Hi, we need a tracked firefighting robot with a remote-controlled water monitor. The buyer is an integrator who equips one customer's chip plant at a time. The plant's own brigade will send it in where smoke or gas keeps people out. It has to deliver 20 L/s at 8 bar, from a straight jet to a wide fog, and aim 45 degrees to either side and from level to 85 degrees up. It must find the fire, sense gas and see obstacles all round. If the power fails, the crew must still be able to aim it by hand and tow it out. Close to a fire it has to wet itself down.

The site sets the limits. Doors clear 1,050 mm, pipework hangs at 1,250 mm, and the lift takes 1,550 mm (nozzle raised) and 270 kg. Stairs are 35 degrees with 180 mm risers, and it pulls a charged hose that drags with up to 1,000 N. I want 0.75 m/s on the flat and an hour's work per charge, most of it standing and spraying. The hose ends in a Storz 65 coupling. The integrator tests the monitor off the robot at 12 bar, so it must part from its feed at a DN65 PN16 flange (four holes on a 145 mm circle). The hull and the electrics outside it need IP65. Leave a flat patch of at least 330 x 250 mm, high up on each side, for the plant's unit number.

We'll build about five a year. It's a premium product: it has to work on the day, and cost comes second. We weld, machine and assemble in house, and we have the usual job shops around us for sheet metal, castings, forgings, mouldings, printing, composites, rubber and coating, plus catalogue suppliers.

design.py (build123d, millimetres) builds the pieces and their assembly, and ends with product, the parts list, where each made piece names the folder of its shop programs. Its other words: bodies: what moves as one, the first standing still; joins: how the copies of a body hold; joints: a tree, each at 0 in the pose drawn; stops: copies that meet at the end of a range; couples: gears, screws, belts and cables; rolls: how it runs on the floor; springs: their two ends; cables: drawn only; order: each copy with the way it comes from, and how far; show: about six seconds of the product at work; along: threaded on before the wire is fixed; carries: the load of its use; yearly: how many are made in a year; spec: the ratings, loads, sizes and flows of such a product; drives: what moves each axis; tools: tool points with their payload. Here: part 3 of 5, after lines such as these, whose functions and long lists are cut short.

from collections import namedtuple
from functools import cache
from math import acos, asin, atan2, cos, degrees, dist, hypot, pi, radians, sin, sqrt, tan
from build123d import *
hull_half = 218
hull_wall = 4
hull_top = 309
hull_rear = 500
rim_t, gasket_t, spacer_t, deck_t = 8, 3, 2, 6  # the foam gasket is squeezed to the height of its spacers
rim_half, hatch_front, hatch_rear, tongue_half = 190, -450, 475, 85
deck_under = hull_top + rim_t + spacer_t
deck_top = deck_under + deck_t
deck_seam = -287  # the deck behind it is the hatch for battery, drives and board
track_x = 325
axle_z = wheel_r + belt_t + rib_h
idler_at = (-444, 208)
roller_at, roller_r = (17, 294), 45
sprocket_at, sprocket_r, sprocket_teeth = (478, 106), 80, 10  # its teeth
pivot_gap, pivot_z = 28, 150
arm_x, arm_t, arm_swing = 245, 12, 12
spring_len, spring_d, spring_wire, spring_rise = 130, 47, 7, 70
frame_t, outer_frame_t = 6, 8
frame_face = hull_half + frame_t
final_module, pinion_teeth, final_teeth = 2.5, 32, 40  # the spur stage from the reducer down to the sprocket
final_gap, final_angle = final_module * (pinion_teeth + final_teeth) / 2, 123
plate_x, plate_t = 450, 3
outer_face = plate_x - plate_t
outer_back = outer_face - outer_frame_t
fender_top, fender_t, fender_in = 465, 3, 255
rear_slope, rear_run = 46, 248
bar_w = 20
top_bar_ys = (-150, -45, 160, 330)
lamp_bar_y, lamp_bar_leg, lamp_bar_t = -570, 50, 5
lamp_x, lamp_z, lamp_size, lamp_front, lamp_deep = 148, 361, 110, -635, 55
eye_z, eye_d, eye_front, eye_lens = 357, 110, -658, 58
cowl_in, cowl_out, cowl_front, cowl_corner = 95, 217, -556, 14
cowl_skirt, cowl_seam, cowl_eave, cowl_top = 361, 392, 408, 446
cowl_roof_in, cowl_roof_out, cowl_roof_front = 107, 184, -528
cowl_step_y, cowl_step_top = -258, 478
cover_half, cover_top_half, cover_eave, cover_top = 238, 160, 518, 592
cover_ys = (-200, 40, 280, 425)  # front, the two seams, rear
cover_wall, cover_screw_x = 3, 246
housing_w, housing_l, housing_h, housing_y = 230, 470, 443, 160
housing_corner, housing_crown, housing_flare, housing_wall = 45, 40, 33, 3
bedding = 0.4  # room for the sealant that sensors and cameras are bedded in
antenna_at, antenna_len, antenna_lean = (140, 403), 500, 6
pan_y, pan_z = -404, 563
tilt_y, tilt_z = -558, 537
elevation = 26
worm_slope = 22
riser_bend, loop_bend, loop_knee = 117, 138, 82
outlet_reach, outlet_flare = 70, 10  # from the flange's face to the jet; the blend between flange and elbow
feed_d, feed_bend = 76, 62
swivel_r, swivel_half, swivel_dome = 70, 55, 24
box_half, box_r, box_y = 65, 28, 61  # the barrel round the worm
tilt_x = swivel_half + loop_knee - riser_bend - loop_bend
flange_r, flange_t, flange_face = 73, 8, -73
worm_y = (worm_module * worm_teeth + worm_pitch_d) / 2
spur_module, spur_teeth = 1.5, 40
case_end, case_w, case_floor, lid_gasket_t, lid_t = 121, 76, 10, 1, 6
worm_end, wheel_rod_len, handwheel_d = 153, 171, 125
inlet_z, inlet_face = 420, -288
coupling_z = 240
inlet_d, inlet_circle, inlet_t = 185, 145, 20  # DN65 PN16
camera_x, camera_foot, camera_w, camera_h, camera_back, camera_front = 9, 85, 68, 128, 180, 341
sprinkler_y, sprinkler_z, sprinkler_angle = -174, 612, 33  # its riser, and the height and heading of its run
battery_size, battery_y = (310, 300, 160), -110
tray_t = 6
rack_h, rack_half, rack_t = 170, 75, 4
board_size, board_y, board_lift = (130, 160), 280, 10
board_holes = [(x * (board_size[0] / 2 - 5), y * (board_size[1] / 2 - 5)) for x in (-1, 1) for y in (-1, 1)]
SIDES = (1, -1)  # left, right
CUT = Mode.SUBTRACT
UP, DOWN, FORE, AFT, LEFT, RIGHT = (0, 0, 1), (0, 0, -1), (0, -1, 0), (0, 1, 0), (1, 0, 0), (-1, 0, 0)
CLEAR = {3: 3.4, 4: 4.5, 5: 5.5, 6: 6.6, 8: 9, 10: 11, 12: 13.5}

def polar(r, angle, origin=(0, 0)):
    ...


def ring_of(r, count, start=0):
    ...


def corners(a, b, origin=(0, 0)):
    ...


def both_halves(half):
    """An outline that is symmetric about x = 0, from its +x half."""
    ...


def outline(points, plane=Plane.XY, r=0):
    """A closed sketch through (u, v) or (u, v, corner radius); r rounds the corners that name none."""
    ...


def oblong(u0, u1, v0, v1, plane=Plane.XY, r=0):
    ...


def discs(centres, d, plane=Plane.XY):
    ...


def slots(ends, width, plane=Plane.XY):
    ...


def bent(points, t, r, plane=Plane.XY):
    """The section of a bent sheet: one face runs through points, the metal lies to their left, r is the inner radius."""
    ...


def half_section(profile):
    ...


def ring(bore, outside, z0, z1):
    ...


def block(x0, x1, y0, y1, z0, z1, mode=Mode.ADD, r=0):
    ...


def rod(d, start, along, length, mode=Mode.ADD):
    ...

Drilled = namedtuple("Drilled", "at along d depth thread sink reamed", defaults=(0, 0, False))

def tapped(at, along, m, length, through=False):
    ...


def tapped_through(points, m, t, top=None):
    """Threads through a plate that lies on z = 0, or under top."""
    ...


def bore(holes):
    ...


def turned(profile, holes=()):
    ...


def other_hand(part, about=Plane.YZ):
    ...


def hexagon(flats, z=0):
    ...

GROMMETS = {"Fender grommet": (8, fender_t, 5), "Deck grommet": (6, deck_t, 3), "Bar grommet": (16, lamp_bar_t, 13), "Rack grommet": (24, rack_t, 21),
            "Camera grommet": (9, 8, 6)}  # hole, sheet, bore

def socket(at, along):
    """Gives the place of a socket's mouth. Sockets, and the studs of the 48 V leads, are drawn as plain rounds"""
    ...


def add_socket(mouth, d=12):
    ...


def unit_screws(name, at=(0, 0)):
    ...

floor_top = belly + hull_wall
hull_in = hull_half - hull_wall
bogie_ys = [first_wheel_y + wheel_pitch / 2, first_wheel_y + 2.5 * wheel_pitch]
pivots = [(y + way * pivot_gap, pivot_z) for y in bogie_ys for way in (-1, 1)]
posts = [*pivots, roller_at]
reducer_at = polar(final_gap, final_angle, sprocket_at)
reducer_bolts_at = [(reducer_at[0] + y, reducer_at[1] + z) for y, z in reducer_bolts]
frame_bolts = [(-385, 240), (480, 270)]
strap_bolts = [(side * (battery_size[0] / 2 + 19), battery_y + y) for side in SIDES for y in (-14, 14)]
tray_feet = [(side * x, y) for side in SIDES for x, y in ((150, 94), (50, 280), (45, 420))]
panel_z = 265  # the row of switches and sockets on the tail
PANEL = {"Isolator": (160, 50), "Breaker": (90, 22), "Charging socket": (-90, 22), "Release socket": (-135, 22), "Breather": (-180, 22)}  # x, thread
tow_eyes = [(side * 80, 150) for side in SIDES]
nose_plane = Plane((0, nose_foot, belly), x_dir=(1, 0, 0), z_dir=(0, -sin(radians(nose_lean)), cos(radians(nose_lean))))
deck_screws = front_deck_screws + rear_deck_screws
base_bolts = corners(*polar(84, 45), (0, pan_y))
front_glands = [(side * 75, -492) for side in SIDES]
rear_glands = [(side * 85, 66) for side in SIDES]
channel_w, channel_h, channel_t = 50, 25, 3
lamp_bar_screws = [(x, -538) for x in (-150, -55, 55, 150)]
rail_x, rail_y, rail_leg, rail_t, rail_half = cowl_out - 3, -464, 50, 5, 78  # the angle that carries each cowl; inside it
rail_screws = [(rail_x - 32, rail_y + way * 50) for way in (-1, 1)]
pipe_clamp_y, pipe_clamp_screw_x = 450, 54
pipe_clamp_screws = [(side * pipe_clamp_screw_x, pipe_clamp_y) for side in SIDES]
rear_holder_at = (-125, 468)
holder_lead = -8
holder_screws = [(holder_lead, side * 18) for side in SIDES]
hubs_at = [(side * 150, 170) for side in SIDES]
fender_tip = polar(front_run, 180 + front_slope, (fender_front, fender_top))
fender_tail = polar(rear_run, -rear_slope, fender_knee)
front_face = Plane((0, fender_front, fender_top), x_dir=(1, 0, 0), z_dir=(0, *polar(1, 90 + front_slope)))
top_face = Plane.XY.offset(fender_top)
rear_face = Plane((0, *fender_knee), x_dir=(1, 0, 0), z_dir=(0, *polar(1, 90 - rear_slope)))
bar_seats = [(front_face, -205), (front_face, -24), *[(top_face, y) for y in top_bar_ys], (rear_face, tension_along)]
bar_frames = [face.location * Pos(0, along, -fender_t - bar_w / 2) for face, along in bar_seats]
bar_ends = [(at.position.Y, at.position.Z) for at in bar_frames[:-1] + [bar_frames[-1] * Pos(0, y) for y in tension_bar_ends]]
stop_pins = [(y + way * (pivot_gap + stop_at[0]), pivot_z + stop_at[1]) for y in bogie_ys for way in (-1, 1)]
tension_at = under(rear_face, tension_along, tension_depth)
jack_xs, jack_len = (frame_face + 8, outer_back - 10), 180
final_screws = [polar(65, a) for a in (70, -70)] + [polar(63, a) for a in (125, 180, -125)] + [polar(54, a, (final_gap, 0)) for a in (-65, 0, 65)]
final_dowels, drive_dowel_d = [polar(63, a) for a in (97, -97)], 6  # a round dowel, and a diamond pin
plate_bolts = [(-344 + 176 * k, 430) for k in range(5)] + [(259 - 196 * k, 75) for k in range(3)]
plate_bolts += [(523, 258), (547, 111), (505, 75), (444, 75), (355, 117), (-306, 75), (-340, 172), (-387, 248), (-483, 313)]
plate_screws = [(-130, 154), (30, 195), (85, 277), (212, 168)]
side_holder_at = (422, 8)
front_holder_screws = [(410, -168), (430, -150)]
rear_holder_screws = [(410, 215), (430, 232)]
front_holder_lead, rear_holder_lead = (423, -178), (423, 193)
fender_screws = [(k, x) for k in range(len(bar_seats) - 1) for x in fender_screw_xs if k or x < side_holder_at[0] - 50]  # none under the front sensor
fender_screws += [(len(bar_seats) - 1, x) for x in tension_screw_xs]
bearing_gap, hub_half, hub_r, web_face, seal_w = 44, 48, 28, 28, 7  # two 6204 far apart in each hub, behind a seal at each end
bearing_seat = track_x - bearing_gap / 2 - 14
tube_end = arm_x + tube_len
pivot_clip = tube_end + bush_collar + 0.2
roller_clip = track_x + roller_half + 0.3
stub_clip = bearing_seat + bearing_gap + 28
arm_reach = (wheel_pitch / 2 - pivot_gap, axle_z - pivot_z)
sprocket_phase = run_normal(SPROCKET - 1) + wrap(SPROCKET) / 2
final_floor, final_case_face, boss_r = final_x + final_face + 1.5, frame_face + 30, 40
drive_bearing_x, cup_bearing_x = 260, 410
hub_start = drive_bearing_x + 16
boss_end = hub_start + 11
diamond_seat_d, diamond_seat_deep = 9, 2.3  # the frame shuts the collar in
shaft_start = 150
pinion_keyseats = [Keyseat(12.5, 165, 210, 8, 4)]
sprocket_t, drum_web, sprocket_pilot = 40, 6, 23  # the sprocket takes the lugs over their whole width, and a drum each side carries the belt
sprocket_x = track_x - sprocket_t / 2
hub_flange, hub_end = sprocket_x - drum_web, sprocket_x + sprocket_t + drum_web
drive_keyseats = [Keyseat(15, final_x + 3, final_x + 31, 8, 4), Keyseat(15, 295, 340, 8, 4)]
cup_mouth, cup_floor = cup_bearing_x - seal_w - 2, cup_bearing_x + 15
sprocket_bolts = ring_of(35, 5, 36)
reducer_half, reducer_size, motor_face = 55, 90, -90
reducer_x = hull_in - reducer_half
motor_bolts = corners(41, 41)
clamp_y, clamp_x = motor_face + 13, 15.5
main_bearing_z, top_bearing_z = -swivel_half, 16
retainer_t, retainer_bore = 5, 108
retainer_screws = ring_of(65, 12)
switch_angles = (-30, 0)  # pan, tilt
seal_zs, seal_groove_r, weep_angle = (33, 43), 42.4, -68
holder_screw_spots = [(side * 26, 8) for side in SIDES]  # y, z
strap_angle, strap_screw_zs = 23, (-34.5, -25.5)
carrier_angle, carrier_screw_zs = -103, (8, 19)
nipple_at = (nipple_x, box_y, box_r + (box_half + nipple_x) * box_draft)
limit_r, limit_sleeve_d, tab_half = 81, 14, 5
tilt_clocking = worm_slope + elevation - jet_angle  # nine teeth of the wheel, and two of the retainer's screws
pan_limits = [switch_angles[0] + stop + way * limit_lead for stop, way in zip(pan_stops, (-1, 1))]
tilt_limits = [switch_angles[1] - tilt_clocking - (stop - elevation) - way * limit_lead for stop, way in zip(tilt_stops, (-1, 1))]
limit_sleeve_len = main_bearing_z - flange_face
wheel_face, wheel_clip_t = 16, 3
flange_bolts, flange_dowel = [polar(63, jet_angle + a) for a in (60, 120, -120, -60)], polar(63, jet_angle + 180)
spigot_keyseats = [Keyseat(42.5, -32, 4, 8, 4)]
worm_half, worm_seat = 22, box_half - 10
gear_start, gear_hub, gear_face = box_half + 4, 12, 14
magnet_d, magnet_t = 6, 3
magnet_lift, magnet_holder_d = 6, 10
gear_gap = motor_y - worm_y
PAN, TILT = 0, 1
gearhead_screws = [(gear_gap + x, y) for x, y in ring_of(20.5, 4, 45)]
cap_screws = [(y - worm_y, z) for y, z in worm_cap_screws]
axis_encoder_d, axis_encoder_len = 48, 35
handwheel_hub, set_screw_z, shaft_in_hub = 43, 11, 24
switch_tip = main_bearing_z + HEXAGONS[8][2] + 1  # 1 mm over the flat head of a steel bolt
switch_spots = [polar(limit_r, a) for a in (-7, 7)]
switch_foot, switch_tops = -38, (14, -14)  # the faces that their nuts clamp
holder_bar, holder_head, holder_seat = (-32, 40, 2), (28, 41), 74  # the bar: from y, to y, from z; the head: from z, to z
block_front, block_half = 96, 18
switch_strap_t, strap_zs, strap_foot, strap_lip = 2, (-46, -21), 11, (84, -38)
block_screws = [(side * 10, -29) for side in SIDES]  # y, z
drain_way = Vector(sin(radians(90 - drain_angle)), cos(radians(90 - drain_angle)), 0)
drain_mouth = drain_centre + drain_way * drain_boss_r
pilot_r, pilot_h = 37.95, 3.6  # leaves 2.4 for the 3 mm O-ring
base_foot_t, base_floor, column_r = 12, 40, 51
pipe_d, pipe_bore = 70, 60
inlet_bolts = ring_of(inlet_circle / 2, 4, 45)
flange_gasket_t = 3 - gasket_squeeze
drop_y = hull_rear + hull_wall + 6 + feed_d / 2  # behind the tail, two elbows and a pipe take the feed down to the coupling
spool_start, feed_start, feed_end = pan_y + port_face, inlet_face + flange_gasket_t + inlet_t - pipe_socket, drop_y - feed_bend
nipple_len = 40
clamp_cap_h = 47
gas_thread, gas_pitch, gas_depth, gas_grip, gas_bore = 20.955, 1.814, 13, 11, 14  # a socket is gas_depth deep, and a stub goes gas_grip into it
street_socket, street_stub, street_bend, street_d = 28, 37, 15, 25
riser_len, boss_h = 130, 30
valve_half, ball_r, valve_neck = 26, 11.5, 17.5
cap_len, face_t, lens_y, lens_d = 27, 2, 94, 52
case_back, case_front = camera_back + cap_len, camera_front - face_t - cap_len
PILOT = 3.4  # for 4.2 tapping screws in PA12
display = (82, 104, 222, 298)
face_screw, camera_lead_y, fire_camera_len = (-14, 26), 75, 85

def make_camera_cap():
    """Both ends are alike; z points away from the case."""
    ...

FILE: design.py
def make_camera_rear_cap():
    with BuildPart() as cap:
        add(make_camera_cap())
        rod(GROMMETS["Camera grommet"][0], (0, camera_lead_y, 0), UP, cap_len, CUT)
        edge = camera_w / 2 + 1  # this corner clears the riser at the top stop
        extrude(outline([(edge - 9, cap_len), (edge, cap_len - 9), (edge, cap_len)], Plane.XZ.offset(-17)), 34 - camera_h, mode=CUT)
    return cap.part


def make_camera_face():
    with BuildPart() as face:
        block(1 - camera_w / 2, camera_w / 2 - 1, 3, camera_h - 1, 0, face_t, r=6)
        rod(44.5, (0, lens_y, 0), UP, face_t, CUT)
        rod(3.2, (*face_screw, 0), UP, face_t, CUT)
    return face.part


def make_camera_knob():
    return turned([(0, -10), (2.1, -10, 0.4), (2.1, 0), (4, 0), (4, 6), (6.5, 6), (6.5, 12, 1.5), (0, 12)])


def make_fire_camera():
    return turned([(0, -fire_camera_len), (22, -fire_camera_len, 1), (22, 0), (lens_d / 2, 0), (lens_d / 2, 4, 1), (21, 4), (19, 1), (9, 1), (7, 3), (0, 3)])


def make_camera_display():
    with BuildPart() as screen:
        extrude(oblong(display[0] + 0.3, display[1] - 0.3, display[2] + 0.3, display[3] - 0.3, Plane.YZ.offset(camera_w / 2 - 3)), 2)
    return screen.part


# ======== Lamps, front camera and range sensors
lamp_bar_under = deck_under - lamp_bar_t
lamp_bar_half = 205
lamp_bracket_screws = [(side * lamp_x + x, 345) for side in SIDES for x in (-22, 22)]
eye_lead_z = 345
eye_screws = [(side * 40, eye_lead_z) for side in SIDES]
lamp_bar_holes = [tapped((x, y, deck_under), DOWN, 5, lamp_bar_t, through=True) for x, y in lamp_bar_screws]
lamp_bar_holes += [tapped((x, lamp_bar_y, z), AFT, 5, lamp_bar_t, through=True) for x, z in lamp_bracket_screws]
lamp_bar_holes += [Drilled((x, lamp_bar_y, z), AFT, d, lamp_bar_t) for centres, d in ((eye_screws, CLEAR[4]), ([(0, eye_lead_z)], GROMMETS["Bar grommet"][0])) for x, z in centres]
bar_cap_t, bar_cap_screws = 3, [(lamp_bar_y + lamp_bar_t / 2, z) for z in (334, 355)]
lamp_bar_holes += [tapped((side * lamp_bar_half, y, z), (-side, 0, 0), 3, 9) for side in SIDES for y, z in bar_cap_screws]


def make_lamp_bar_cap():
    with BuildPart() as cap:
        block(lamp_bar_y - 6, lamp_bar_y + 12, deck_top + 1, lamp_bar_under + lamp_bar_leg, 0, bar_cap_t, r=2)
        extrude(discs(bar_cap_screws, CLEAR[3]), bar_cap_t, mode=CUT)
    return cap.part


def make_lamp_bar():
    with BuildPart() as bar:
        block(-lamp_bar_half, lamp_bar_half, lamp_bar_y, lamp_bar_y + lamp_bar_leg, lamp_bar_under, deck_under)
        block(-lamp_bar_half, lamp_bar_half, lamp_bar_y, lamp_bar_y + lamp_bar_t, lamp_bar_under, lamp_bar_under + lamp_bar_leg)
        bore(lamp_bar_holes)
    return bar.part


lamp_foot_y, lamp_foot_t, lamp_bracket_t, lamp_bracket_foot = -612, 10, 4, 273
lamp_foot_screws = [(x, 290) for x in (-30, 30)]
lamp_bracket_holes = [Drilled((x, lamp_foot_y, z), AFT, CLEAR[6], lamp_bracket_t) for x, z in lamp_foot_screws]


def make_lamp_bracket():
    with BuildPart() as bracket:
        extrude(bent([(lamp_foot_y, 302), (lamp_foot_y, lamp_bracket_foot), (lamp_bar_y, lamp_bracket_foot), (lamp_bar_y, 358)], lamp_bracket_t, lamp_bracket_t, Plane.YZ), 42, both=True)
        extrude(discs([(x - lamp_x, z) for x, z in lamp_bracket_screws[:2]], CLEAR[5], Plane.XZ.offset(-lamp_bar_y)), lamp_bracket_t, mode=CUT)
        bore(lamp_bracket_holes)
    return bracket.part


def lamp_square(size, y, r):
    return oblong(-size / 2, size / 2, lamp_z - size / 2, lamp_z + size / 2, Plane.XZ.offset(-y), r)


def make_lamp_housing():
    with BuildPart() as lamp:
        extrude(lamp_square(lamp_size, lamp_front, 14), -lamp_deep)
        extrude(lamp_square(lamp_size - 10, lamp_front, 10), -10, mode=CUT)
        for k in range(-4, 5):
            block(10 * k - 3, 10 * k + 3, lamp_front + lamp_deep - 16, lamp_front + lamp_deep, lamp_z - lamp_size, lamp_z + lamp_size, CUT)  # cooling fins
        extrude(oblong(-40, 40, 280, lamp_z - lamp_size / 2 + 2, Plane.XZ.offset(-lamp_foot_y), 4), lamp_foot_t)
        extrude(discs(lamp_foot_screws, CLEAR[6], Plane.XZ.offset(-lamp_foot_y)), lamp_foot_t, mode=CUT)
    return lamp.part


def make_lamp_reflector():
    with BuildPart() as reflector:
        extrude(lamp_square(lamp_size - 10, lamp_front, 10), -10)
        with Locations(Plane.XZ.offset(-lamp_front - 3.5) * Pos(0, lamp_z)), GridLocations(23.5, 23.5, 4, 4):
            Cone(4, 10.5, 7, mode=CUT)
    return reflector.part


sensor_d, sensor_len = 20, 22
sensor_seat = sensor_d + bedding


def make_range_sensor():
    return turned([(0, -sensor_len), (sensor_d / 2, -sensor_len, 1), (sensor_d / 2, 0), (13, 0), (13, 3, 1.5), (8, 3), (8, 2.5), (0, 2.5)])


chin_sensor_z, brow_top = 298, 461
eye_back = -592


def make_eye_case():
    front = Plane.XZ.offset(-eye_front)
    with BuildPart() as case:
        extrude(discs([(0, eye_z)], eye_d, front), eye_front - eye_back)
        extrude(oblong(-29, 29, 273, eye_z, front, 14), eye_front - eye_back)
        fillet(case.faces().sort_by(Axis.Y)[0].edges(), 4)
        block(-46, 46, eye_back - 1, lamp_bar_y, 328, 362)  # the foot on the lamp bar
        # the neck, and the brow over the flame sensor
        neck = [(eye_front + 2, 400), (eye_front + 2, 414), (eye_front - 10, 446), (-695, 448, 3), (-695, brow_top, 3), (-650, brow_top, 6), (-626, 420, 10), (-612, 400)]
        extrude(outline(neck, Plane.YZ), 17, both=True)
        rod(eye_lens + bedding, (0, eye_front, eye_z), AFT, 56, CUT)
        rod(sensor_seat, (0, eye_front, chin_sensor_z), AFT, 56, CUT)
        rod(sensor_seat, brow_seat.position, -brow_seat.z_axis.direction, sensor_len + 1, CUT)
        rod(6, brow_seat.position, -brow_seat.z_axis.direction, 50, CUT)  # the ways for the three leads
        block(-6, 6, eye_front + 42, eye_back - 4, chin_sensor_z, eye_lead_z, CUT)
        rod(14, (0, lamp_bar_y, eye_lead_z), FORE, 40, CUT)
        rod(20, (0, lamp_bar_y, eye_lead_z), FORE, 2, CUT)
        extrude(discs(eye_screws, PILOT, Plane.XZ.offset(-lamp_bar_y)), 18, mode=CUT)
    return case.part


brow_seat = Location(Plane((0, eye_front - 4, 430), z_dir=(0, -8, -3)))


def make_front_camera():
    with BuildPart() as camera:
        revolve(half_section([(0, -44), (eye_lens / 2, -44, 1), (eye_lens / 2, 0, 1), (25, 0), (25, -4), (10, -4), (10, 0), (7, 0), (7, -2), (0, -2)]), Axis.Z)
    return camera.part


def make_infrared_ring():
    with BuildPart() as lamps:
        revolve(half_section(ring(30, 40, -4, -3.5)), Axis.Z)
        extrude(discs(ring_of(17.5, 8), 9, Plane.XY.offset(-4)), 3)
    return lamps.part


holder_half, holder_h, snout, side_sensor_z = (23, 29), 55, 22, 25


def make_side_holder():
    """The sensor looks along +x."""
    with BuildPart() as holder:
        block(-holder_half[0], holder_half[0], -holder_half[1], holder_half[1], 0, holder_h, r=3)
        loft([discs([(0, side_sensor_z)], d, Plane.YZ.offset(holder_half[0] + x)) for d, x in ((46, 0), (28, snout))])
        rod(sensor_seat, (holder_half[0] + snout, 0, side_sensor_z), (-1, 0, 0), 60, CUT)
        rod(12, (holder_lead, 0, 0), UP, side_sensor_z, CUT)
        extrude(discs(holder_screws, PILOT), 15, mode=CUT)
    return holder.part


def corner_seat(end):
    """Where the sensor of the left front (end = -1) or left rear corner sits; it looks out at 45 degrees."""
    tip, z = (fender_tip[0] - 6, 370) if end < 0 else (fender_tail[0] + 6, 322)
    return Location(Plane((440, tip - end * 14, z), z_dir=(1, end, 0)))


def make_corner_holder(end):
    face, screws, lead = (front_face, front_holder_screws, front_holder_lead) if end < 0 else (rear_face, rear_holder_screws, rear_holder_lead)
    seat = corner_seat(end)
    tip, top = seat.position.Y + end * 14, seat.position.Z + 20
    with BuildPart() as holder:
        extrude(outline([(400, tip), (426, tip), (454, tip - end * 28), (454, tip - end * 110), (400, tip - end * 110)], Plane.XY.offset(top), 2), -74)
        extrude(oblong(380, 470, -300, 300, face), -100, mode=CUT)
        rod(sensor_seat, seat.position, -seat.z_axis.direction, 34, CUT)
        extrude(discs([lead], 12, face), 26, mode=CUT)
        extrude(discs(screws, PILOT, face), 11, mode=CUT)
    return holder.part


def make_left_front_holder():
    return make_corner_holder(-1)


def make_left_rear_holder():
    return make_corner_holder(1)


def make_right_front_holder():
    return other_hand(make_corner_holder(-1))


def make_right_rear_holder():
    return other_hand(make_corner_holder(1))


# ======== Covers
def inset(points, t):
    """A convex outline (counter-clockwise), moved in by t."""
    ways = [(Vector(b) - Vector(a)).normalized() for a, b in zip(points, [*points[1:], points[0]])]
    shifts = [Vector(-a.Y - b.Y, a.X + b.X) * (t / (1 + a.dot(b))) for a, b in zip([ways[-1], *ways], ways)]
    return [(p[0] + s.X, p[1] + s.Y) for p, s in zip(points, shifts)]


cowl_rear = cover_ys[0] - 1
cowl_screws = [(rail_y + 54 * k, cowl_skirt + 7) for k in (-1, 0, 1)]  # y, z
rail_holes = [tapped((0, y - rail_y, z - deck_top), LEFT, 5, rail_t, through=True) for y, z in cowl_screws] + [Drilled((rail_x - x, y - rail_y, 0), UP, CLEAR[5], rail_t) for x, y in rail_screws]


def cowl_plan(t):
    plan = inset([(cowl_in, cowl_front), (cowl_out, cowl_front), (cowl_out, cowl_rear), (cowl_in, cowl_rear)], t)
    return outline([(*p, r) for p, r in zip(plan, (cowl_corner - t, cowl_corner - t, 0, 0))], Plane.XY.offset(deck_top))


def cowl_body(t):
    """A long hood with a chamfered roof and a raised step at its rear, less a wall of t."""
    section = [(cowl_in, 0), (cowl_out, 0), (cowl_out, cowl_eave), (cowl_roof_out, cowl_top), (cowl_roof_in, cowl_top), (cowl_in, cowl_eave)]
    side = [(cowl_front, 0), (0, 0), (0, cowl_top), (cowl_roof_front, cowl_top), (cowl_front, cowl_eave)]
    step_foot = [(cowl_in + 2, cowl_step_y - 12), (cowl_out - 8, cowl_step_y - 12), (cowl_out - 8, cowl_rear), (cowl_in + 2, cowl_rear)]
    step_top = [(cowl_in + 6, cowl_step_y), (cowl_out - 16, cowl_step_y), (cowl_out - 16, cowl_rear), (cowl_in + 6, cowl_rear)]
    with BuildPart() as body:
        extrude(cowl_plan(t), cowl_top - deck_top)
        extrude(outline(inset(section, t), Plane.XZ), -cowl_front, mode=Mode.INTERSECT)
        extrude(outline(inset(side, t), Plane.YZ), cowl_out, mode=Mode.INTERSECT)
        loft([outline(inset(plan, t), Plane.XY.offset(z)) for plan, z in ((step_foot, cowl_eave - 5), (step_top, cowl_step_top - t))], ruled=True)
    return body.part

def make_left_cowl():
    with BuildPart() as cowl:
        add(cowl_body(0))
        add(cowl_body(cover_wall), mode=CUT)
        block(cowl_out - cowl_corner, cowl_out, cowl_front, rail_y + rail_half + 2, deck_top, cowl_skirt, CUT)  # here the black rail shows
        with BuildSketch(Plane.XY.offset(cowl_seam)):
            add(cowl_plan(0))
            add(cowl_plan(0.8), mode=CUT)
        extrude(amount=1.2, mode=CUT)
        extrude(discs(cowl_screws, CLEAR[5], Plane.YZ.offset(cowl_out)), -cover_wall, mode=CUT)
    return cowl.part


def make_cowl_rail():
    """An angle, with its heel along y."""
    with BuildPart() as rail:
        block(0, rail_leg, -rail_half, rail_half, 0, rail_t)
        block(0, rail_t, -rail_half, rail_half, 0, rail_leg)
        bore(rail_holes)
    return rail.part


def make_right_cowl():
    return other_hand(make_left_cowl())


cover_front, cover_rear = cover_ys[0], cover_ys[-1]
cover_brow, cover_tail_half = -128, 176
scoop_y, scoop_half = -158, 115  # the front is set back in the middle, for the pan handwheel and the sprinkler's riser
cover_section = both_halves([(cover_half, deck_top - 10), (cover_half, cover_eave), (cover_top_half, cover_top)])
cover_side = [(cover_front, deck_top - 10), (cover_rear, deck_top - 10), (cover_rear, cover_top), (cover_brow, cover_top), (cover_front, cover_eave)]
cover_plan = both_halves([(cover_half - 30, cover_front), (cover_half, cover_front + 30), (cover_half, cover_ys[2]), (cover_tail_half, cover_rear)])
housing_screws = [(side * 96, y) for side in SIDES for y in (0, 110, 230, 340)]
rack_feet = [(side * 50, y) for side in SIDES for y in (18, 322)]
marker_y, marker_len, marker_z, marker_x = 162, 186, 579, 212
marker_screws = [marker_y + way * (marker_len / 2 - 9) for way in (-1, 1)]
shoe_x, shoe_z = 112, 410
stop_button_at = (-100, 540)
shoe_screws = corners(16, 28, (shoe_x, shoe_z + 40))
shoe_pin_at = (14, 11)
cover_foot_t, cover_hole = 4, (0, 110)
cover_slot = (197, -15, 20)  # x, from y, to y
rivet_nut_head, rivet_nut_top = 0.8, 10


@cache
def cover_body(t):
    """The faceted body of the low cover, less a wall of t."""
    with BuildPart() as body:
        extrude(outline(inset(cover_section, t), Plane.XZ), 600, both=True)
        extrude(outline(inset(cover_side, t), Plane.YZ), 300, both=True, mode=Mode.INTERSECT)
        extrude(outline(inset(cover_plan, t)), 700, mode=Mode.INTERSECT)
        scoop = [(cover_front - 10, deck_top - 20), (scoop_y, deck_top - 20), (scoop_y, cover_eave), (cover_brow, cover_top), (cover_front - 10, cover_top)]
        extrude(outline(inset(scoop, -t), Plane.YZ), scoop_half + t, both=True, mode=CUT)
    return body.part


@cache
def low_cover():
    """All three segments as one."""
    with BuildPart() as cover:
        add(cover_body(0))
        for side in SIDES:  # a pod for each marker lamp
            pod = [(side * 150, cover_top - 1), (side * marker_x, cover_top - 3), (side * marker_x, marker_z - 12), (side * (cover_half - 6), cover_eave + 2), (side * 200, cover_eave + 2)]
            extrude(outline(pod, Plane.XZ.offset(-cover_ys[1] - 14)), cover_ys[1] - cover_ys[2] + 18)
        add(cover_body(cover_wall), mode=CUT)
        block(-150, 150, -80, cover_rear - 1, cover_top - 6, cover_top - 1)  # the top is thicker under the housing
        block(shoe_x - 30, shoe_x + 30, cover_rear - 12, cover_rear - 1, shoe_z, shoe_z + 80)
        for side in SIDES:
            for y, half in zip(top_bar_ys[:3], (14, 24, 42)):
                extrude(oblong(y - half - 3, y + half + 3, fender_top, 507, Plane.YZ.offset(side * (cover_half - 1))), -side * 8)
                extrude(oblong(y - half, y + half, fender_top + cover_foot_t, 504, Plane.YZ.offset(side * cover_half), 5), -side * 6, mode=CUT)
            for y, root in zip(top_bar_ys, (cover_half - 2,) * 3 + (cover_half - 32,)):
                block(*sorted((side * root, side * (cover_screw_x + 9))), y - 12, y + 12, fender_top, fender_top + cover_foot_t)
            # only the ends reach down to the deck
            block(*sorted((side * (hull_half - 4), side * 300)), cover_front, cover_rear, deck_top - 10, fender_top, CUT)
            extrude(discs([(y, marker_z) for y in marker_screws], PILOT, Plane.YZ.offset(side * marker_x)), -side * 14, mode=CUT)
            rod(7, (side * marker_x, marker_y, marker_z), (-side, 0, 0), 60, CUT)
            extrude(slots([[(side * cover_slot[0], y) for y in cover_slot[1:]]], 4, Plane.XY.offset(cover_top)), cover_eave - cover_top, mode=CUT)
        block(-300, 300, cover_front, cover_rear, deck_top - 10, deck_top + 1.5, CUT)
        extrude(slots([((0, inlet_z), (0, deck_top - 50))], pipe_d + 5, Plane.XZ), 500, both=True, mode=CUT)
        extrude(discs([(side * cover_screw_x, y) for side in SIDES for y in top_bar_ys], CLEAR[5], top_face), cover_foot_t, mode=CUT)
        for centres, d in ((housing_screws + rack_feet, CLEAR[4]), ([antenna_at], 16.5), ([cover_hole], 60)):
            extrude(discs(centres, d, Plane.XY.offset(cover_top)), -6, mode=CUT)
        extrude(discs(housing_screws, 10, Plane.XY.offset(cover_top)), -rivet_nut_head, mode=CUT)
        back = Plane.XZ.offset(-cover_rear)
        for centres, d in ((shoe_screws, PILOT), ([(shoe_x, shoe_z + 40)], 10), ([stop_button_at], 22.5)):
            extrude(discs(centres, d, back), 12, mode=CUT)
    return cover.part


def make_cover_segment(k):
    with BuildPart() as segment:
        add(low_cover())
        block(-300, 300, cover_ys[k] + 0.3 * (k > 0), cover_ys[k + 1] - 0.3 * (k < 2), 0, 700, Mode.INTERSECT)
    return segment.part


def make_front_cover():
    return make_cover_segment(0)


def make_middle_cover():
    return make_cover_segment(1)


def make_rear_cover():
    return make_cover_segment(2)


housing_opening = (164, 404, 20)  # across, along, corner radius
housing_holes = [Drilled((x, y - housing_y, 0), UP, 6.1, housing_wall) for x, y in housing_screws]
housing_seam, housing_lap, housing_glue = 108, 12, 0.7  # too tall to sinter in one piece, it is bonded from hood and foot, and the flush seam is filled and painted over
flare_lip, flare_knee, flare_top, flare_sweep = 10, 40, 66, 30


@cache
def housing_body(t):
    """The tall housing's outer shape, less a wall of t."""
    half, end = housing_w / 2, housing_l / 2
    foot = [(half + housing_flare - t, t), (half + housing_flare - t, flare_lip - t / 2, 5 - t), (half - 1 - t, flare_knee - t / 2, flare_sweep + t), (half - 1 - t, flare_top)]
    side = [(end - 8 - t, t), (end - 8 - t, flare_lip - t / 2), (end - 2 * housing_corner - t, flare_top - t)]
    with BuildPart() as flare:
        extrude(outline(both_halves(foot), Plane.XZ), end, both=True)
        extrude(outline(both_halves(side), Plane.YZ), housing_w, both=True, mode=Mode.INTERSECT)
        extrude(outline(inset(both_halves([(half - 25, 6 - end), (half + housing_flare + 1, 40 - end), (half + housing_flare + 1, end - 40), (half - 25, end - 6)]), t)), housing_h, mode=Mode.INTERSECT)
    with BuildPart() as body:
        extrude(housing_plan(t, t), housing_h - 2 * t)
        fillet(body.edges().group_by(Axis.Z)[-1], housing_crown - t)
        add(flare.part)
    return body.part


def housing_plan(t, z):
    return oblong(t - housing_w / 2, housing_w / 2 - t, t - housing_l / 2, housing_l / 2 - t, Plane.XY.offset(z), housing_corner - t)


def housing_shell(keep):
    add(housing_body(0))
    add(housing_body(housing_wall), mode=CUT)
    split(bisect_by=Plane.XY.offset(housing_seam), keep=keep)


def make_tall_housing():
    with BuildPart() as hood:
        housing_shell(Keep.TOP)
    return hood.part


def make_housing_foot():
    """Its tongue reaches up into the hood; inside"""
    across, along, r = housing_opening
    tongue = housing_wall + housing_glue
    with BuildPart() as foot:
        housing_shell(Keep.BOTTOM)
        extrude(housing_plan(1, housing_seam), -housing_lap)
        extrude(housing_plan(tongue, housing_seam), housing_lap)
        extrude(housing_plan(tongue + 2, housing_seam), housing_lap, both=True, mode=CUT)
        block(-across / 2, across / 2, -along / 2, along / 2, 0, housing_wall + 1, CUT, r=r)
        bore(housing_holes)
    return foot.part


def make_rivet_nut():
    """As set in the housing's foot."""
    return turned([(2, -rivet_nut_head), (4.5, -rivet_nut_head), (4.5, 0), (3, 0), (3, housing_wall), (4.2, housing_wall), (4.2, housing_wall + 1.4, 0.4), (3, housing_wall + 1.4), (3, rivet_nut_top), (2, rivet_nut_top)])


def make_marker_lamp():
    """It lies along y and shines along +x."""
    with BuildPart() as lamp:
        extrude(slots([((9 - marker_len / 2, 0), (marker_len / 2 - 9, 0))], 18, Plane.YZ), 5)
        extrude(slots([((26 - marker_len / 2, 0), (marker_len / 2 - 26, 0))], 17, Plane.YZ), 16)
        extrude(discs([(y - marker_y, 0) for y in marker_screws], CLEAR[4], Plane.YZ), 5, mode=CUT)
    return lamp.part


antenna_knuckle, antenna_neck, antenna_stud = Pos(0, 0, 20) * Rot(-antenna_lean, 0, 0), 85, 14


def make_antenna_foot():
    with BuildPart() as foot:
        revolve(half_section([(0, -20), (8, -20), (8, 0), (12, 0), (12, 10), (9, 14), (9, 24), (0, 24)]), Axis.Z)
        rod(15, antenna_knuckle.position, antenna_knuckle.z_axis.direction, antenna_neck)
        rod(10, antenna_knuckle.position, antenna_knuckle.z_axis.direction, antenna_neck + antenna_stud)
    return foot.part


def make_antenna():
    return turned([(0, antenna_neck + antenna_stud + 2), (5, antenna_neck + antenna_stud + 2), (5, antenna_neck), (9, antenna_neck), (9, 340), (10, 344), (10, antenna_len - 26), (11.5, antenna_len - 26),
                   (11.5, antenna_len, 3), (0, antenna_len)])


def make_panel_nut(d, flats, height):
    with BuildPart() as nut:
        extrude(hexagon(flats), height)
        rod(d, (0, 0, 0), UP, height, CUT)
    return nut.part


def make_stop_button():
    """22 mm, with its panel face on z = 0"""
    return turned([(0, -45), (11, -45), (11, 0), (15, 0), (15, 8), (10, 10), (10, 18), (20, 18), (20, 24), (14, 30), (0, 31)])


isolator_studs, isolator_deep = (-15, 15), 58


def make_isolator():
    """With two M8 studs"""
    with BuildPart() as switch:
        revolve(half_section([(0, -45), (25, -45, 1), (25, 0), (34, 0), (34, 12, 3), (0, 12)]), Axis.Z)
        block(-26, 26, -5, 5, 12, 30, r=3)
        extrude(discs([(x, 0) for x in isolator_studs], 8, Plane.XY.offset(-45)), 45 - isolator_deep)
    return switch.part


def make_panel_fitting(height):
    """A capped socket, a booted button or a vent for a 22 mm hole"""
    return turned([(0, -30), (11, -30), (11, 0), (16, 0), (16, 4), (14, 4), (14, height, 2), (0, height)])


shoe_mouth, shoe_floor, lead_in = 42, -36, 3
key_rib = (7, 10, 8)  # from, to, top: the module goes in one way up only
plunger_face, plunger_stroke = -46, 5


def dovetail(y, less=0):
    return outline(both_halves([(29 - less, 6 + max(less, 0) / 2), (22.7 - less, 16.5)]), Plane.XZ.offset(-y))


def make_gas_shoe():
    """A dovetail into which the gas module drops from above, until a plunger snaps into it; z points away from the cover."""
    with BuildPart() as shoe:
        block(-36, 36, -shoe_mouth, shoe_mouth, 0, 16, r=3)
        block(plunger_face, -36, shoe_pin_at[0] - 9, shoe_pin_at[0] + 9, 2, 20)
        loft([dovetail(shoe_floor), dovetail(shoe_mouth - 2 * lead_in), dovetail(shoe_mouth, -lead_in)], ruled=True, mode=CUT)
        block(*key_rib[:2], shoe_floor, shoe_mouth - 4 * lead_in, 6, key_rib[2])
        screws = [(x - shoe_x, z - shoe_z - 40) for x, z in shoe_screws]
        extrude(discs(screws, CLEAR[4]), 6, mode=CUT)
        extrude(discs(screws, 9, Plane.XY.offset(2)), 6, mode=CUT)
        rod(10, (0, 0, 0), UP, 6, CUT)
        for d, depth in ((9, 10), (8.4, 16.5), (5.4, 24)):  # for a heat-set insert, the plunger and its pin
            rod(d, (plunger_face, *shoe_pin_at), LEFT, depth, CUT)
    return shoe.part


def make_gas_module():
    with BuildPart() as module:
        loft([dovetail(shoe_floor, lead_in + 0.4), dovetail(shoe_floor + 2 * lead_in, 0.4), dovetail(shoe_mouth, 0.4)], ruled=True)
        block(key_rib[0] - 1, key_rib[1] + 1, shoe_floor, shoe_mouth, 0, key_rib[2] + 0.6, CUT)
        block(-35.5, 35.5, -40, 75, 16.5, 52, r=8)
        extrude(discs(corners(16, 16, (0, 35)), 20, Plane.XY.offset(52)), -3, mode=CUT)
        rod(5.6, (-36, *shoe_pin_at), LEFT, 16, CUT)
    return module.part


def make_insert():
    return turned(ring(8, 9, -10, 0))


def make_plunger_body():
    """Its spring is inside, and presses the pin home."""
    with BuildPart() as body:
        extrude(hexagon(10), 10)
        rod(8, (0, 0, 0), DOWN, 16)
        rod(5.05, (0, 0, -16), UP, 26, CUT)
        rod(7.1, (0, 0, 1), UP, plunger_stroke + 2, CUT)
    return body.part


def make_plunger_pin():
    return turned([(0, -24), (2.5, -24, 1.5), (2.5, 1), (3.5, 1), (3.5, 3), (2.5, 3), (2.5, 10), (5, 10), (5, 16), (10, 19), (10, 24, 1), (0, 24)])


# ======== Electrics
tray_units = [*[("Servo driver", Pos(side * 104, 94) * Rot(0, 0, -90 * side)) for side in SIDES], ("Contactor", Pos(0, 170) * Rot(0, 0, -90)), ("Fuse holder", Pos(0, 94)),
              ("Converter", Pos(0, 417) * Rot(0, 0, -90))]
board_posts = [(x, board_y + y) for x, y in board_holes]
tray_holes = tapped_through([tuple((at * Pos(*p)).position)[:2] for name, at in tray_units for p in unit_screws(name)], 4, tray_t)
tray_holes += tapped_through(board_posts, 3, tray_t) + tapped_through(tray_feet, 6, tray_t)


def make_electronics_tray():
    """It lies on the hull's floor, on heat paste, and lifts straight out between the drives."""
    with BuildPart() as tray:
        extrude(outline(both_halves([(rim_half - 2, 48), (rim_half - 2, 140), (70, 140), (70, hatch_rear - 8)]), r=8), tray_t)
        bore(tray_holes)
    return tray.part


def make_board_spacer():
    with BuildPart() as spacer:
        extrude(hexagon(5.5), board_lift)
        rod(3, (0, 0, 0), DOWN, 5)
        rod(3, (0, 0, board_lift), DOWN, 7, CUT)
    return spacer.part


board_t = 1.6
# The board's plugs: two columns from front to rear, a front row and a rear row
board_plugs = {name: (side * 56, 15 * k - 60) for side, column in (
    (1, ("pan switch 1", "pan switch 2", "pan encoder", "pan motor", "actuator", "left lamp", "left hub", "left brake", "left driver")),
    (-1, ("tilt switch 1", "tilt switch 2", "tilt encoder", "tilt motor", "stop", "right lamp", "right hub", "right brake", "right driver"))) for k, name in enumerate(column)}
board_plugs |= {name: (24 * k - 36, end * 72) for end, row in ((-1, ("contactor", "flame sensor", "front sensor")), (1, ("release", "rear sensor", "supply", "computer"))) for k, name in enumerate(row)}


def make_control_board():
    with BuildPart() as board:
        block(-board_size[0] / 2, board_size[0] / 2, -board_size[1] / 2, board_size[1] / 2, 0, board_t)
        extrude(discs(board_holes, 3.2), board_t, mode=CUT)
    return board.part


strap_t = 2
battery_z = floor_top + strap_t
battery_poles = [(x, battery_size[1] / 2 - 25) for x in (-20, 20)]  # minus, plus
charging_port = socket((-110, battery_size[1] / 2, battery_size[2] - 13), AFT)
pad_t, pad_squeeze, strap_w = 5, 1.5, 52
strap_top = battery_size[2] + pad_t - pad_squeeze


def make_battery():
    w, length, h = battery_size
    with BuildPart() as battery:
        block(-w / 2, w / 2, -length / 2, length / 2, 0, h, r=8)
        extrude(discs(battery_poles, 18, Plane.XY.offset(h)), 12)  # the terminals
        add_socket(charging_port)
        chamfer(battery.edges().group_by(Axis.Z)[0], 4)
    return battery.part


def make_battery_tray():
    reach = battery_size[1] / 2 + strap_t + 0.5
    with BuildPart() as tray:
        extrude(bent([(-reach, 16), (-reach, 0), (reach, 0), (reach, 16)], strap_t, strap_t, Plane.YZ), battery_size[0] / 2 + 30, both=True)
        block(25 - battery_size[0] / 2, battery_size[0] / 2 - 25, 28 - reach, reach - 28, 0, strap_t, CUT, r=15)
        extrude(discs([(x, y - battery_y) for x, y in strap_bolts], CLEAR[6]), strap_t, mode=CUT)
    return tray.part


def make_battery_pad():
    with BuildPart() as pad:
        block(5 - battery_size[0] / 2, battery_size[0] / 2 - 5, -strap_w / 2, strap_w / 2, 0, pad_t, r=3)
    return pad.part


def make_battery_strap():
    inside = battery_size[0] / 2 + 2.5
    with BuildPart() as strap:
        extrude(bent([(-inside - 27, 0), (-inside, 0), (-inside, strap_top), (inside, strap_top), (inside, 0), (inside + 27, 0)], strap_t, strap_t, Plane.XZ), strap_w / 2, both=True)
        extrude(discs([(x, y - battery_y) for x, y in strap_bolts], CLEAR[6]), strap_t, mode=CUT)
    return strap.part


rack_front, rack_rear = rack_feet[0][1] + 20, rack_feet[1][1] - 20
rack_hole = (45, rack_front + 24)
rack_top = Plane.XY.offset(rack_h + rack_t)
rack_legs = [Plane((0, y, 92), x_dir=(-way, 0, 0), z_dir=(0, way, 0)) for y, way in ((rack_front, 1), (rack_rear, -1))]
rack_units = [("Computer", rack_top.location * Pos(0, (rack_front + rack_rear) / 2)), ("Radio", rack_legs[1].location), ("Network switch", rack_legs[0].location)]
rack_holes = [tapped(tuple((at * Pos(*p)).position), tuple(-at.z_axis.direction), 4, rack_t, through=True) for name, at in rack_units for p in unit_screws(name)]
rack_holes += tapped_through(rack_feet, 4, rack_t)


def make_rack():
    with BuildPart() as rack:
        section = [(rack_front - 32, 0), (rack_front, 0), (rack_front, rack_h), (rack_rear, rack_h), (rack_rear, 0), (rack_rear + 32, 0)]
        extrude(bent(section, rack_t, rack_t, Plane.YZ), rack_half, both=True)
        rod(GROMMETS["Rack grommet"][0], (*rack_hole, rack_h), UP, rack_t, CUT)
        bore(rack_holes)
    return rack.part


# ======== Where each copy sits. Left comes before right, and pan before tilt.
HERE = Location()
FLIP = Rot(180, 0, 0)


def up(z):
    return Pos(0, 0, z)


def facing(point, way):
    return Location(Plane(point, z_dir=way))


def axle(side, centre, angle=0):
    """Across the robot through (y, z), with z pointing outward from the middle."""
    return Location(Plane((0, *centre), x_dir=(0, *polar(1, angle)), z_dir=(side, 0, 0)))


def upright(side, x, t):
    """A flat piece whose inner face lies x from the middle."""
    return Plane.YZ.offset(x if side > 0 else -x - t).location


def across(centres, x, turn=HERE):
    return [axle(side, centre) * up(x) * turn for side in SIDES for centre in centres]


def pattern(frames, points, z=0, turn=HERE):
    return [frame * Pos(*p, z) * turn for frame in frames for p in points]


def on_fenders(face, points, z=0, turn=HERE):
    return [[face.location * Pos(side * x, y, z) * turn for x, y in points] for side in SIDES]


def by_side(*groups):
    return [at for k in (0, 1) for group in groups for at in group[k]]


arms = [(side, way, (y + way * pivot_gap, pivot_z)) for side in SIDES for y in bogie_ys for way in (-1, 1)]
road_wheels = [(side, (pivot[0] + way * arm_reach[0], axle_z)) for side, way, pivot in arms]
all_wheels = road_wheels + [(side, centre) for centre in (tension_at, idler_at) for side in SIDES]
wheel_axles = [axle(side, centre, (90 - rear_slope) * (centre == tension_at)) for side, centre in all_wheels]
drive_axles = [axle(side, sprocket_at, sprocket_phase) for side in SIDES]
final_cases = [axle(side, sprocket_at, final_angle) for side in SIDES]
pinion_phase = final_angle + 180 + 180 / pinion_teeth - (sprocket_phase - final_angle) * final_teeth / pinion_teeth
pinion_axles = [axle(side, reducer_at, pinion_phase) for side in SIDES]
reducers = [Pos(side * reducer_x, *reducer_at) for side in SIDES]
jacks = [bar_frames[-1] * Pos(side * x, 0, bar_w / 2) for side in SIDES for x in jack_xs]
bars = [[frame * Rot(0, 0, 90 - 90 * side) for frame in bar_frames] for side in SIDES]

pan_swivel = Pos(0, pan_y, pan_z)
tilt_swivel = Location(Plane((tilt_x, tilt_y, tilt_z), x_dir=(0, *polar(1, 180 + worm_slope)), z_dir=(-1, 0, 0)))
swivels = [pan_swivel, tilt_swivel]
spigots = [pan_swivel, tilt_swivel * Rot(0, 0, tilt_clocking)]
gear_lines = [swivel * Location(Plane((0, worm_y, 0), x_dir=AFT, z_dir=(way, 0, 0))) for swivel, way in zip(swivels, (1, -1))]
worms = [line * Rot(0, 0, 180) for line in gear_lines]
gearmotors = [line * Pos(gear_gap, 0, box_half) for line in gear_lines]
pinions = [motor * Rot(0, 0, 180 / spur_teeth) for motor in gearmotors]
encoders = [line * up(-box_half) * FLIP for line in gear_lines]
limit_seats = [at * Pos(*polar(limit_r, a), flange_face) for at, angles in zip(spigots, (pan_limits, tilt_limits)) for a in angles]
switch_frames = [swivel * Rot(0, 0, angle) for swivel, angle in zip(swivels, switch_angles)]
carrier = tilt_swivel * Rot(0, 0, carrier_angle)
wheel_seats = [worms[0] * up(worm_end - shaft_in_hub), worms[1] * up(worm_end - shaft_in_hub + wheel_rod_len)]
RADIAL = Rot(0, 90, 0)
loop_top = Vector(-riser_bend, pan_y, pan_z + swivel_half + riser_bend)
loop_way = (Vector(-riser_bend, tilt_y, tilt_z) - loop_top).normalized()
loop_frame = Location(Plane(loop_top, x_dir=loop_way, z_dir=loop_way.cross(Vector(-1, 0, 0))))
jet = Vector(0, *polar(1, 180 - elevation))
nozzle = Location(Plane((tilt_x - flange_face + outlet_reach, tilt_y, tilt_z), x_dir=LEFT, z_dir=jet))
fire_camera = nozzle * Pos(camera_x, camera_foot)
camera_caps = [fire_camera * up(case_front), fire_camera * up(case_back) * Rot(0, 180, 0)]
inlet = Location(Plane((0, 0, inlet_z), x_dir=(1, 0, 0), z_dir=AFT))  # z is the robot's y, y points down
hose_end = Pos(0, drop_y + feed_bend + nipple_len, coupling_z - inlet_z) * inlet
sprinkler_run = Pos(0, sprinkler_y, sprinkler_z) * Rot(0, 0, sprinkler_angle)  # x along the run
riser_foot = sprinkler_run * up(gas_grip - street_socket - riser_len)
valve_reach = street_stub - gas_grip + valve_half
valve, sprinkler_corner = (sprinkler_run * Pos(k * valve_reach) for k in (1, 2))

lamps = [Pos(side * lamp_x) for side in SIDES]
eye = facing((0, eye_front, eye_z), FORE)
side_holders = [Pos(side * side_holder_at[0], side_holder_at[1], fender_top) * Rot(0, 0, 90 - 90 * side) for side in SIDES] + [Pos(*rear_holder_at, deck_top) * Rot(0, 0, 90)]
holder_mouth = Pos(holder_half[0] + snout, 0, side_sensor_z) * RADIAL
corner_seats = [[facing((side * seat.position.X, seat.position.Y, seat.position.Z), (side, end, 0)) for end in (-1, 1) for seat in [corner_seat(end)]] for side in SIDES]
markers = [Pos(side * marker_x, marker_y, marker_z) * Rot(0, 0, 90 - 90 * side) for side in SIDES]
shoe = Location(Plane((shoe_x, cover_rear, shoe_z + 40), x_dir=(-1, 0, 0), z_dir=AFT))
stop_button = facing((stop_button_at[0], cover_rear, stop_button_at[1]), AFT)
panel = {name: Location(Plane((x, hull_rear + hull_wall, panel_z), x_dir=LEFT, z_dir=AFT)) for name, (x, _) in PANEL.items()}
eyes = [facing((x, hull_rear + hull_wall, z), AFT) for x, z in tow_eyes]
plunger = shoe * Pos(plunger_face, *shoe_pin_at) * RADIAL * FLIP
antenna = Pos(*antenna_at, cover_top)
tray_top = up(floor_top + tray_t)
units = [(name, tray_top * at) for name, at in tray_units] + [(name, up(cover_top) * at) for name, at in rack_units]
hubs = [Pos(*at, deck_top) for at in hubs_at]

places = {
    "Hull tub": [HERE],
    "Hull nose": [nose_plane.location],
    "Hull tail": [Plane.XZ.offset(-hull_rear - hull_wall).location],
    "Hull rim": [up(hull_top)],
    "Cross member": [Pos(0, y, hull_top - channel_h) for y in (pan_y, deck_seam)],
    "Weld nut": pattern([up(hull_top)], base_bolts, turn=FLIP),
    "Battery tray": [Pos(0, battery_y, floor_top)],
    "Deck gasket": [up(deck_under - (gasket_t + spacer_t) / 2)],
    "Deck spacer": pattern([up(deck_under - spacer_t)], deck_screws),
    "Base spacer": pattern([up(deck_under - spacer_t)], base_bolts),
    "Front deck": [up(deck_under)],
    "Rear deck": [up(deck_under)],
    "Deck screw": pattern([up(deck_top)], deck_screws),
    "Cable gland": pattern([up(deck_top)], front_glands + rear_glands, turn=Rot(0, 0, 30)),
    "Left track frame": [upright(1, hull_half, frame_t)],
    "Right track frame": [upright(-1, hull_half, frame_t)],
    "Frame screw": across(frame_bolts, hull_in, FLIP),
    "Pivot post": across(pivots, 0),
    "Roller post": across([roller_at], 0),
    "Post washer": across(posts, hull_in, FLIP),
    "Post screw": across(posts, hull_in - 4, FLIP),
    "Fender bar": [at for own in bars for at in own[:-1]],
    "Tension bar": [own[-1] for own in bars],
    "Inner bar screw": across(bar_ends, hull_half, FLIP),
    "Outer bar screw": across(bar_ends, outer_face),
    "Left outer frame": [upright(1, outer_back, outer_frame_t)],
    "Right outer frame": [upright(-1, outer_back, outer_frame_t)],
    "Outer post screw": across([*pivots, sprocket_at], outer_face),
    "Idler washer": across([idler_at], outer_face),
    "Idler screw": across([idler_at], outer_face + 2),
    "Side plate": [upright(side, outer_face, plate_t) for side in SIDES],
    "Plate bolt": across(plate_bolts, plate_x),
    "Middle washer": across([roller_at], plate_x),
    "Middle bolt": across([roller_at], plate_x + 2),
    "Plate screw": across(plate_screws, plate_x),
    "Left fender": [HERE],
    "Right fender": [HERE],
    "Fender bolt": [own[k] * Pos(x, 0, bar_w / 2 + fender_t) for own in bars for k, x in fender_screws if bar_seats[k][0] is front_face],
    "Fender screw": [own[k] * Pos(x, 0, bar_w / 2 + fender_t) for own in bars for k, x in fender_screws if bar_seats[k][0] is not front_face],
    "Wheel arm": [Location(Plane((side * (arm_x + arm_t * (side != way)), *pivot), x_dir=(0, way, 0), z_dir=(way, 0, 0))) for side, way, pivot in arms],
    "Arm tube": across(pivots, 0),
    "Arm bush": [tube * end for tube in across(pivots, 0) for end in (up(arm_x), up(tube_end) * FLIP)],
    "Pivot circlip": across(pivots, pivot_clip + 0.05),
    "Stop pin": across(stop_pins, 0),
    "Bogie spring": [facing((side * (arm_x + arm_t / 2), y - spring_len / 2, pivot_z + spring_rise), AFT) for side in SIDES for y in bogie_ys],
    "Wheel stub": wheel_axles[:8],
    "Tension axle": wheel_axles[8:10],
    "Jack washer": jacks,
    "Jack screw": [at * up(1.6) for at in jacks],
    "Jack nut": [at * up(-bar_w) * FLIP for at in jacks],
    "Idler axle": wheel_axles[10:],
    "Axle washer": across([idler_at], hull_half, FLIP),
    "Axle screw": across([idler_at], hull_half - 4, FLIP),
    "Wheel": [at * up(track_x) for at in wheel_axles[:10]],
    "Idler": [at * up(track_x) for at in wheel_axles[10:]],
    "Wheel bearing inner": [at * up(bearing_seat + z) for at in wheel_axles for z in (0, bearing_gap + 14)],
    "Wheel bearing outer": [at * up(bearing_seat + z) for at in wheel_axles for z in (0, bearing_gap + 14)],
    "Wheel spacer": [at * up(track_x) for at in wheel_axles],
    "Hub seal": [at * up(track_x - hub_half) for at in wheel_axles],
    "Hub cap": [at * up(track_x + hub_half - seal_w) for at in wheel_axles[:8]],
    "Axle seal": [at * up(track_x + hub_half - seal_w) for at in wheel_axles[8:]],
    "Stub circlip": [at * up(stub_clip + 0.05) for at in wheel_axles],
    "Top roller": across([roller_at], track_x),
    "Roller circlip": across([roller_at], roller_clip + 0.05),
    "Track": [Plane.YZ.offset(side * track_x).location for side in SIDES],
    "Drive housing": final_cases,
    "Drive dowel": pattern(final_cases, final_dowels[:1], hull_half + 1),
    "Diamond pin": pattern(final_cases, final_dowels[1:], frame_face + diamond_seat_deep),
    "Drive bolt": pattern(final_cases, final_screws, final_case_face),
    "Drive pinion": pinion_axles,
    "Pinion key": [at * Pos(seat.r - seat.depth, 0, seat.start) for at in pinion_axles for seat in pinion_keyseats],
    "Final gear": drive_axles,
    "Drive shaft": drive_axles,
    **{name: [at * Pos(seat.r - seat.depth, 0, seat.start) for at in drive_axles] for name, seat in zip(("Final key", "Drive key"), drive_keyseats)},
    **dict.fromkeys(("Drive bearing inner", "Drive bearing outer"), [at * up(drive_bearing_x) for at in drive_axles]),
    "Drive circlip": across([sprocket_at], hub_start + 0.05),
    "Drive seal": across([sprocket_at], boss_end - seal_w - 1),
    "Sprocket hub": drive_axles,
    "Sprocket": [at * up(sprocket_x) for at in drive_axles],
    "Sprocket drum": [at * end for at in drive_axles for end in (up(sprocket_x) * FLIP, up(sprocket_x + sprocket_t))],
    "Sprocket screw": pattern(drive_axles, sprocket_bolts, hub_end),
    "Shaft circlip": [at * up(hub_end + 0.05) for at in drive_axles],
    **dict.fromkeys(("Cup bearing inner", "Cup bearing outer"), [at * up(cup_bearing_x) for at in drive_axles]),
    "Cup seal": across([sprocket_at], cup_mouth + 1),
    "Bearing cup": across([sprocket_at], 0),
    "Reducer case": reducers,
    "Reducer bolt": across(reducer_bolts_at, frame_face),
    "Reducer output": [at * up(reducer_x) for at in pinion_axles],
    "Reducer input": reducers,
    "Reducer screw": [at * up(shaft_start - 5) * FLIP for at in pinion_axles],
    "Hub clamp screw": [at * Pos(clamp_x, clamp_y, 6) for at in reducers],
    "Drive motor": reducers,
    "Drive rotor": reducers,
    "Drive brake": reducers,
    "Drive encoder": reducers,
    "Motor bolt": [at * facing((x, motor_face - 10, z), FORE) for at in reducers for x, z in motor_bolts],
    "Monitor base": [Pos(0, pan_y, deck_top)],
    "Base bolt": pattern([up(deck_top + base_foot_t)], base_bolts),
    "Inlet spool": [inlet * up(spool_start)],
    "Inlet flange": [inlet * up(inlet_face) * FLIP, inlet * up(inlet_face + flange_gasket_t)],
    "Flange gasket": [inlet * up(inlet_face)],
    "Inlet bolt": pattern([inlet], inlet_bolts, inlet_face + flange_gasket_t + inlet_t),
    "Inlet nut": pattern([inlet], inlet_bolts, inlet_face - inlet_t, FLIP),
    "Feed pipe": [inlet * up(feed_start)],
    "Feed elbow": [Location(Plane((0, feed_end, inlet_z), x_dir=DOWN, z_dir=LEFT)), Location(Plane((0, drop_y, coupling_z + feed_bend), x_dir=AFT, z_dir=RIGHT))],
    "Drop pipe": [Pos(0, drop_y, coupling_z + feed_bend)],
    "Hose nipple": [hose_end * up(-nipple_len)],
    "Hose coupling": [hose_end],
    "Pipe saddle": [inlet * up(pipe_clamp_y)],
    "Pipe cap": [inlet * up(pipe_clamp_y) * FLIP],
    "Clamp washer": pattern([up(inlet_z + clamp_cap_h)], pipe_clamp_screws),
    "Clamp screw": pattern([up(inlet_z + clamp_cap_h + 1.6)], pipe_clamp_screws),
    "Branch boss": [riser_foot * up(gas_grip)],
    "Sprinkler riser": [riser_foot],
    "Riser head": [sprinkler_run * Rot(90, 0, 0)],
    **dict.fromkeys(("Valve body", "Valve lever"), [valve]),
    "Sprinkler elbow": [sprinkler_corner * Rot(-90, 0, 0) * Rot(0, 180, 0)],
    "Sprinkler head": [sprinkler_corner * up(street_socket)],
    "Swivel housing": swivels,
    "Riser elbow": [Location(Plane((0, pan_y, pan_z + swivel_half), x_dir=(-1, 0, 0), z_dir=AFT))],

    "Loop bend": [loop_frame],
    "Drain cock": [loop_frame * facing(drain_mouth, drain_way)],
    "Swivel spigot": spigots,
    "Bearing retainer": [at * up(-swivel_half - retainer_t) for at in switch_frames],
    "Retainer screw": pattern(swivels, retainer_screws, -swivel_half - retainer_t, FLIP),
    "Main bearing inner": [at * up(main_bearing_z) for at in swivels],
    "Main bearing outer": [at * up(main_bearing_z) for at in swivels],
    "Top bearing inner": [at * up(top_bearing_z) for at in swivels],
    "Top bearing outer": [at * up(top_bearing_z) for at in swivels],
    "Worm wheel": spigots,
    "Wheel key": [at * Pos(seat.r - seat.depth, 0, seat.start) for at in spigots for seat in spigot_keyseats],
    "Spigot circlip": [at * up(wheel_face / 2 + 0.05) for at in spigots],
    "Swivel seal": [at * up(z) for at in swivels for z in seal_zs],
    "Grease nipple": [at * Pos(*nipple_at) for at in swivels],
    "Flange seal": [at * up(flange_face + (6 + pilot_h) / 2) for at in spigots],
    "Flange bolt": [at * Rot(0, 0, 45) for at in pattern(spigots[:1], flange_bolts, flange_face - flange_t, FLIP)],
    "Flange screw": pattern(spigots[1:], flange_bolts, flange_face - flange_t, FLIP),
    "Flange dowel": pattern(spigots, [flange_dowel], flange_face - flange_t),
    "Limit sleeve": limit_seats,
    "Limit bolt": [at * up(limit_sleeve_len) for at in limit_seats],
    "Switch holder": switch_frames[:1],
    "Holder screw": [switch_frames[PAN] * Pos(holder_seat, y, z) * RADIAL for y, z in holder_screw_spots],
    **dict.fromkeys(("Switch block", "Switch bracket"), switch_frames[1:]),
    "Block screw": [switch_frames[TILT] * Pos(block_front + switch_strap_t, y, z) * RADIAL for y, z in block_screws],
    "Cable carrier": [carrier],
    "Swivel screw": [tilt_swivel * Rot(0, 0, angle) * Pos(swivel_r + switch_strap_t, 0, z) * RADIAL for angle, zs in ((strap_angle, strap_screw_zs), (carrier_angle, carrier_screw_zs)) for z in zs],
    "Long proximity switch": pattern(switch_frames[:1], switch_spots, switch_tip),
    "Proximity switch": pattern(switch_frames[1:], switch_spots, switch_tip),
    "Switch nut": [at * end for frame, top in zip(switch_frames, switch_tops) for at in pattern([frame], switch_spots) for end in (up(top), up(switch_foot) * FLIP)],
    "Worm": worms,
    "Worm bearing inner": [at * end * up(worm_seat) for at in worms for end in (HERE, FLIP)],
    "Worm bearing outer": [at * end * up(worm_seat) for at in worms for end in (HERE, FLIP)],
    "Magnet holder": [at * up(-box_half) * FLIP for at in worms],
    "Encoder magnet": [at * up(magnet_t - magnet_lift - box_half) * FLIP for at in worms],
    "Axis encoder": encoders,
    "Encoder screw": pattern(encoders, cap_screws, axis_encoder_len),
    "Gear case": gear_lines[:1],
    "Tilt gear case": gear_lines[1:],
    "Case screw": pattern(gear_lines, cap_screws, box_half + case_floor),
    "Gearhead screw": pattern(gear_lines, gearhead_screws, box_half + case_floor),
    "Pan motor": gearmotors[:1],
    "Pan motor shaft": pinions[:1],
    "Tilt motor": gearmotors[1:],
    "Tilt motor shaft": pinions[1:],
    "Spur gear": [at for worm, pinion in zip(worms, pinions) for at in (worm * up(gear_start), pinion * up(gear_start - box_half))],
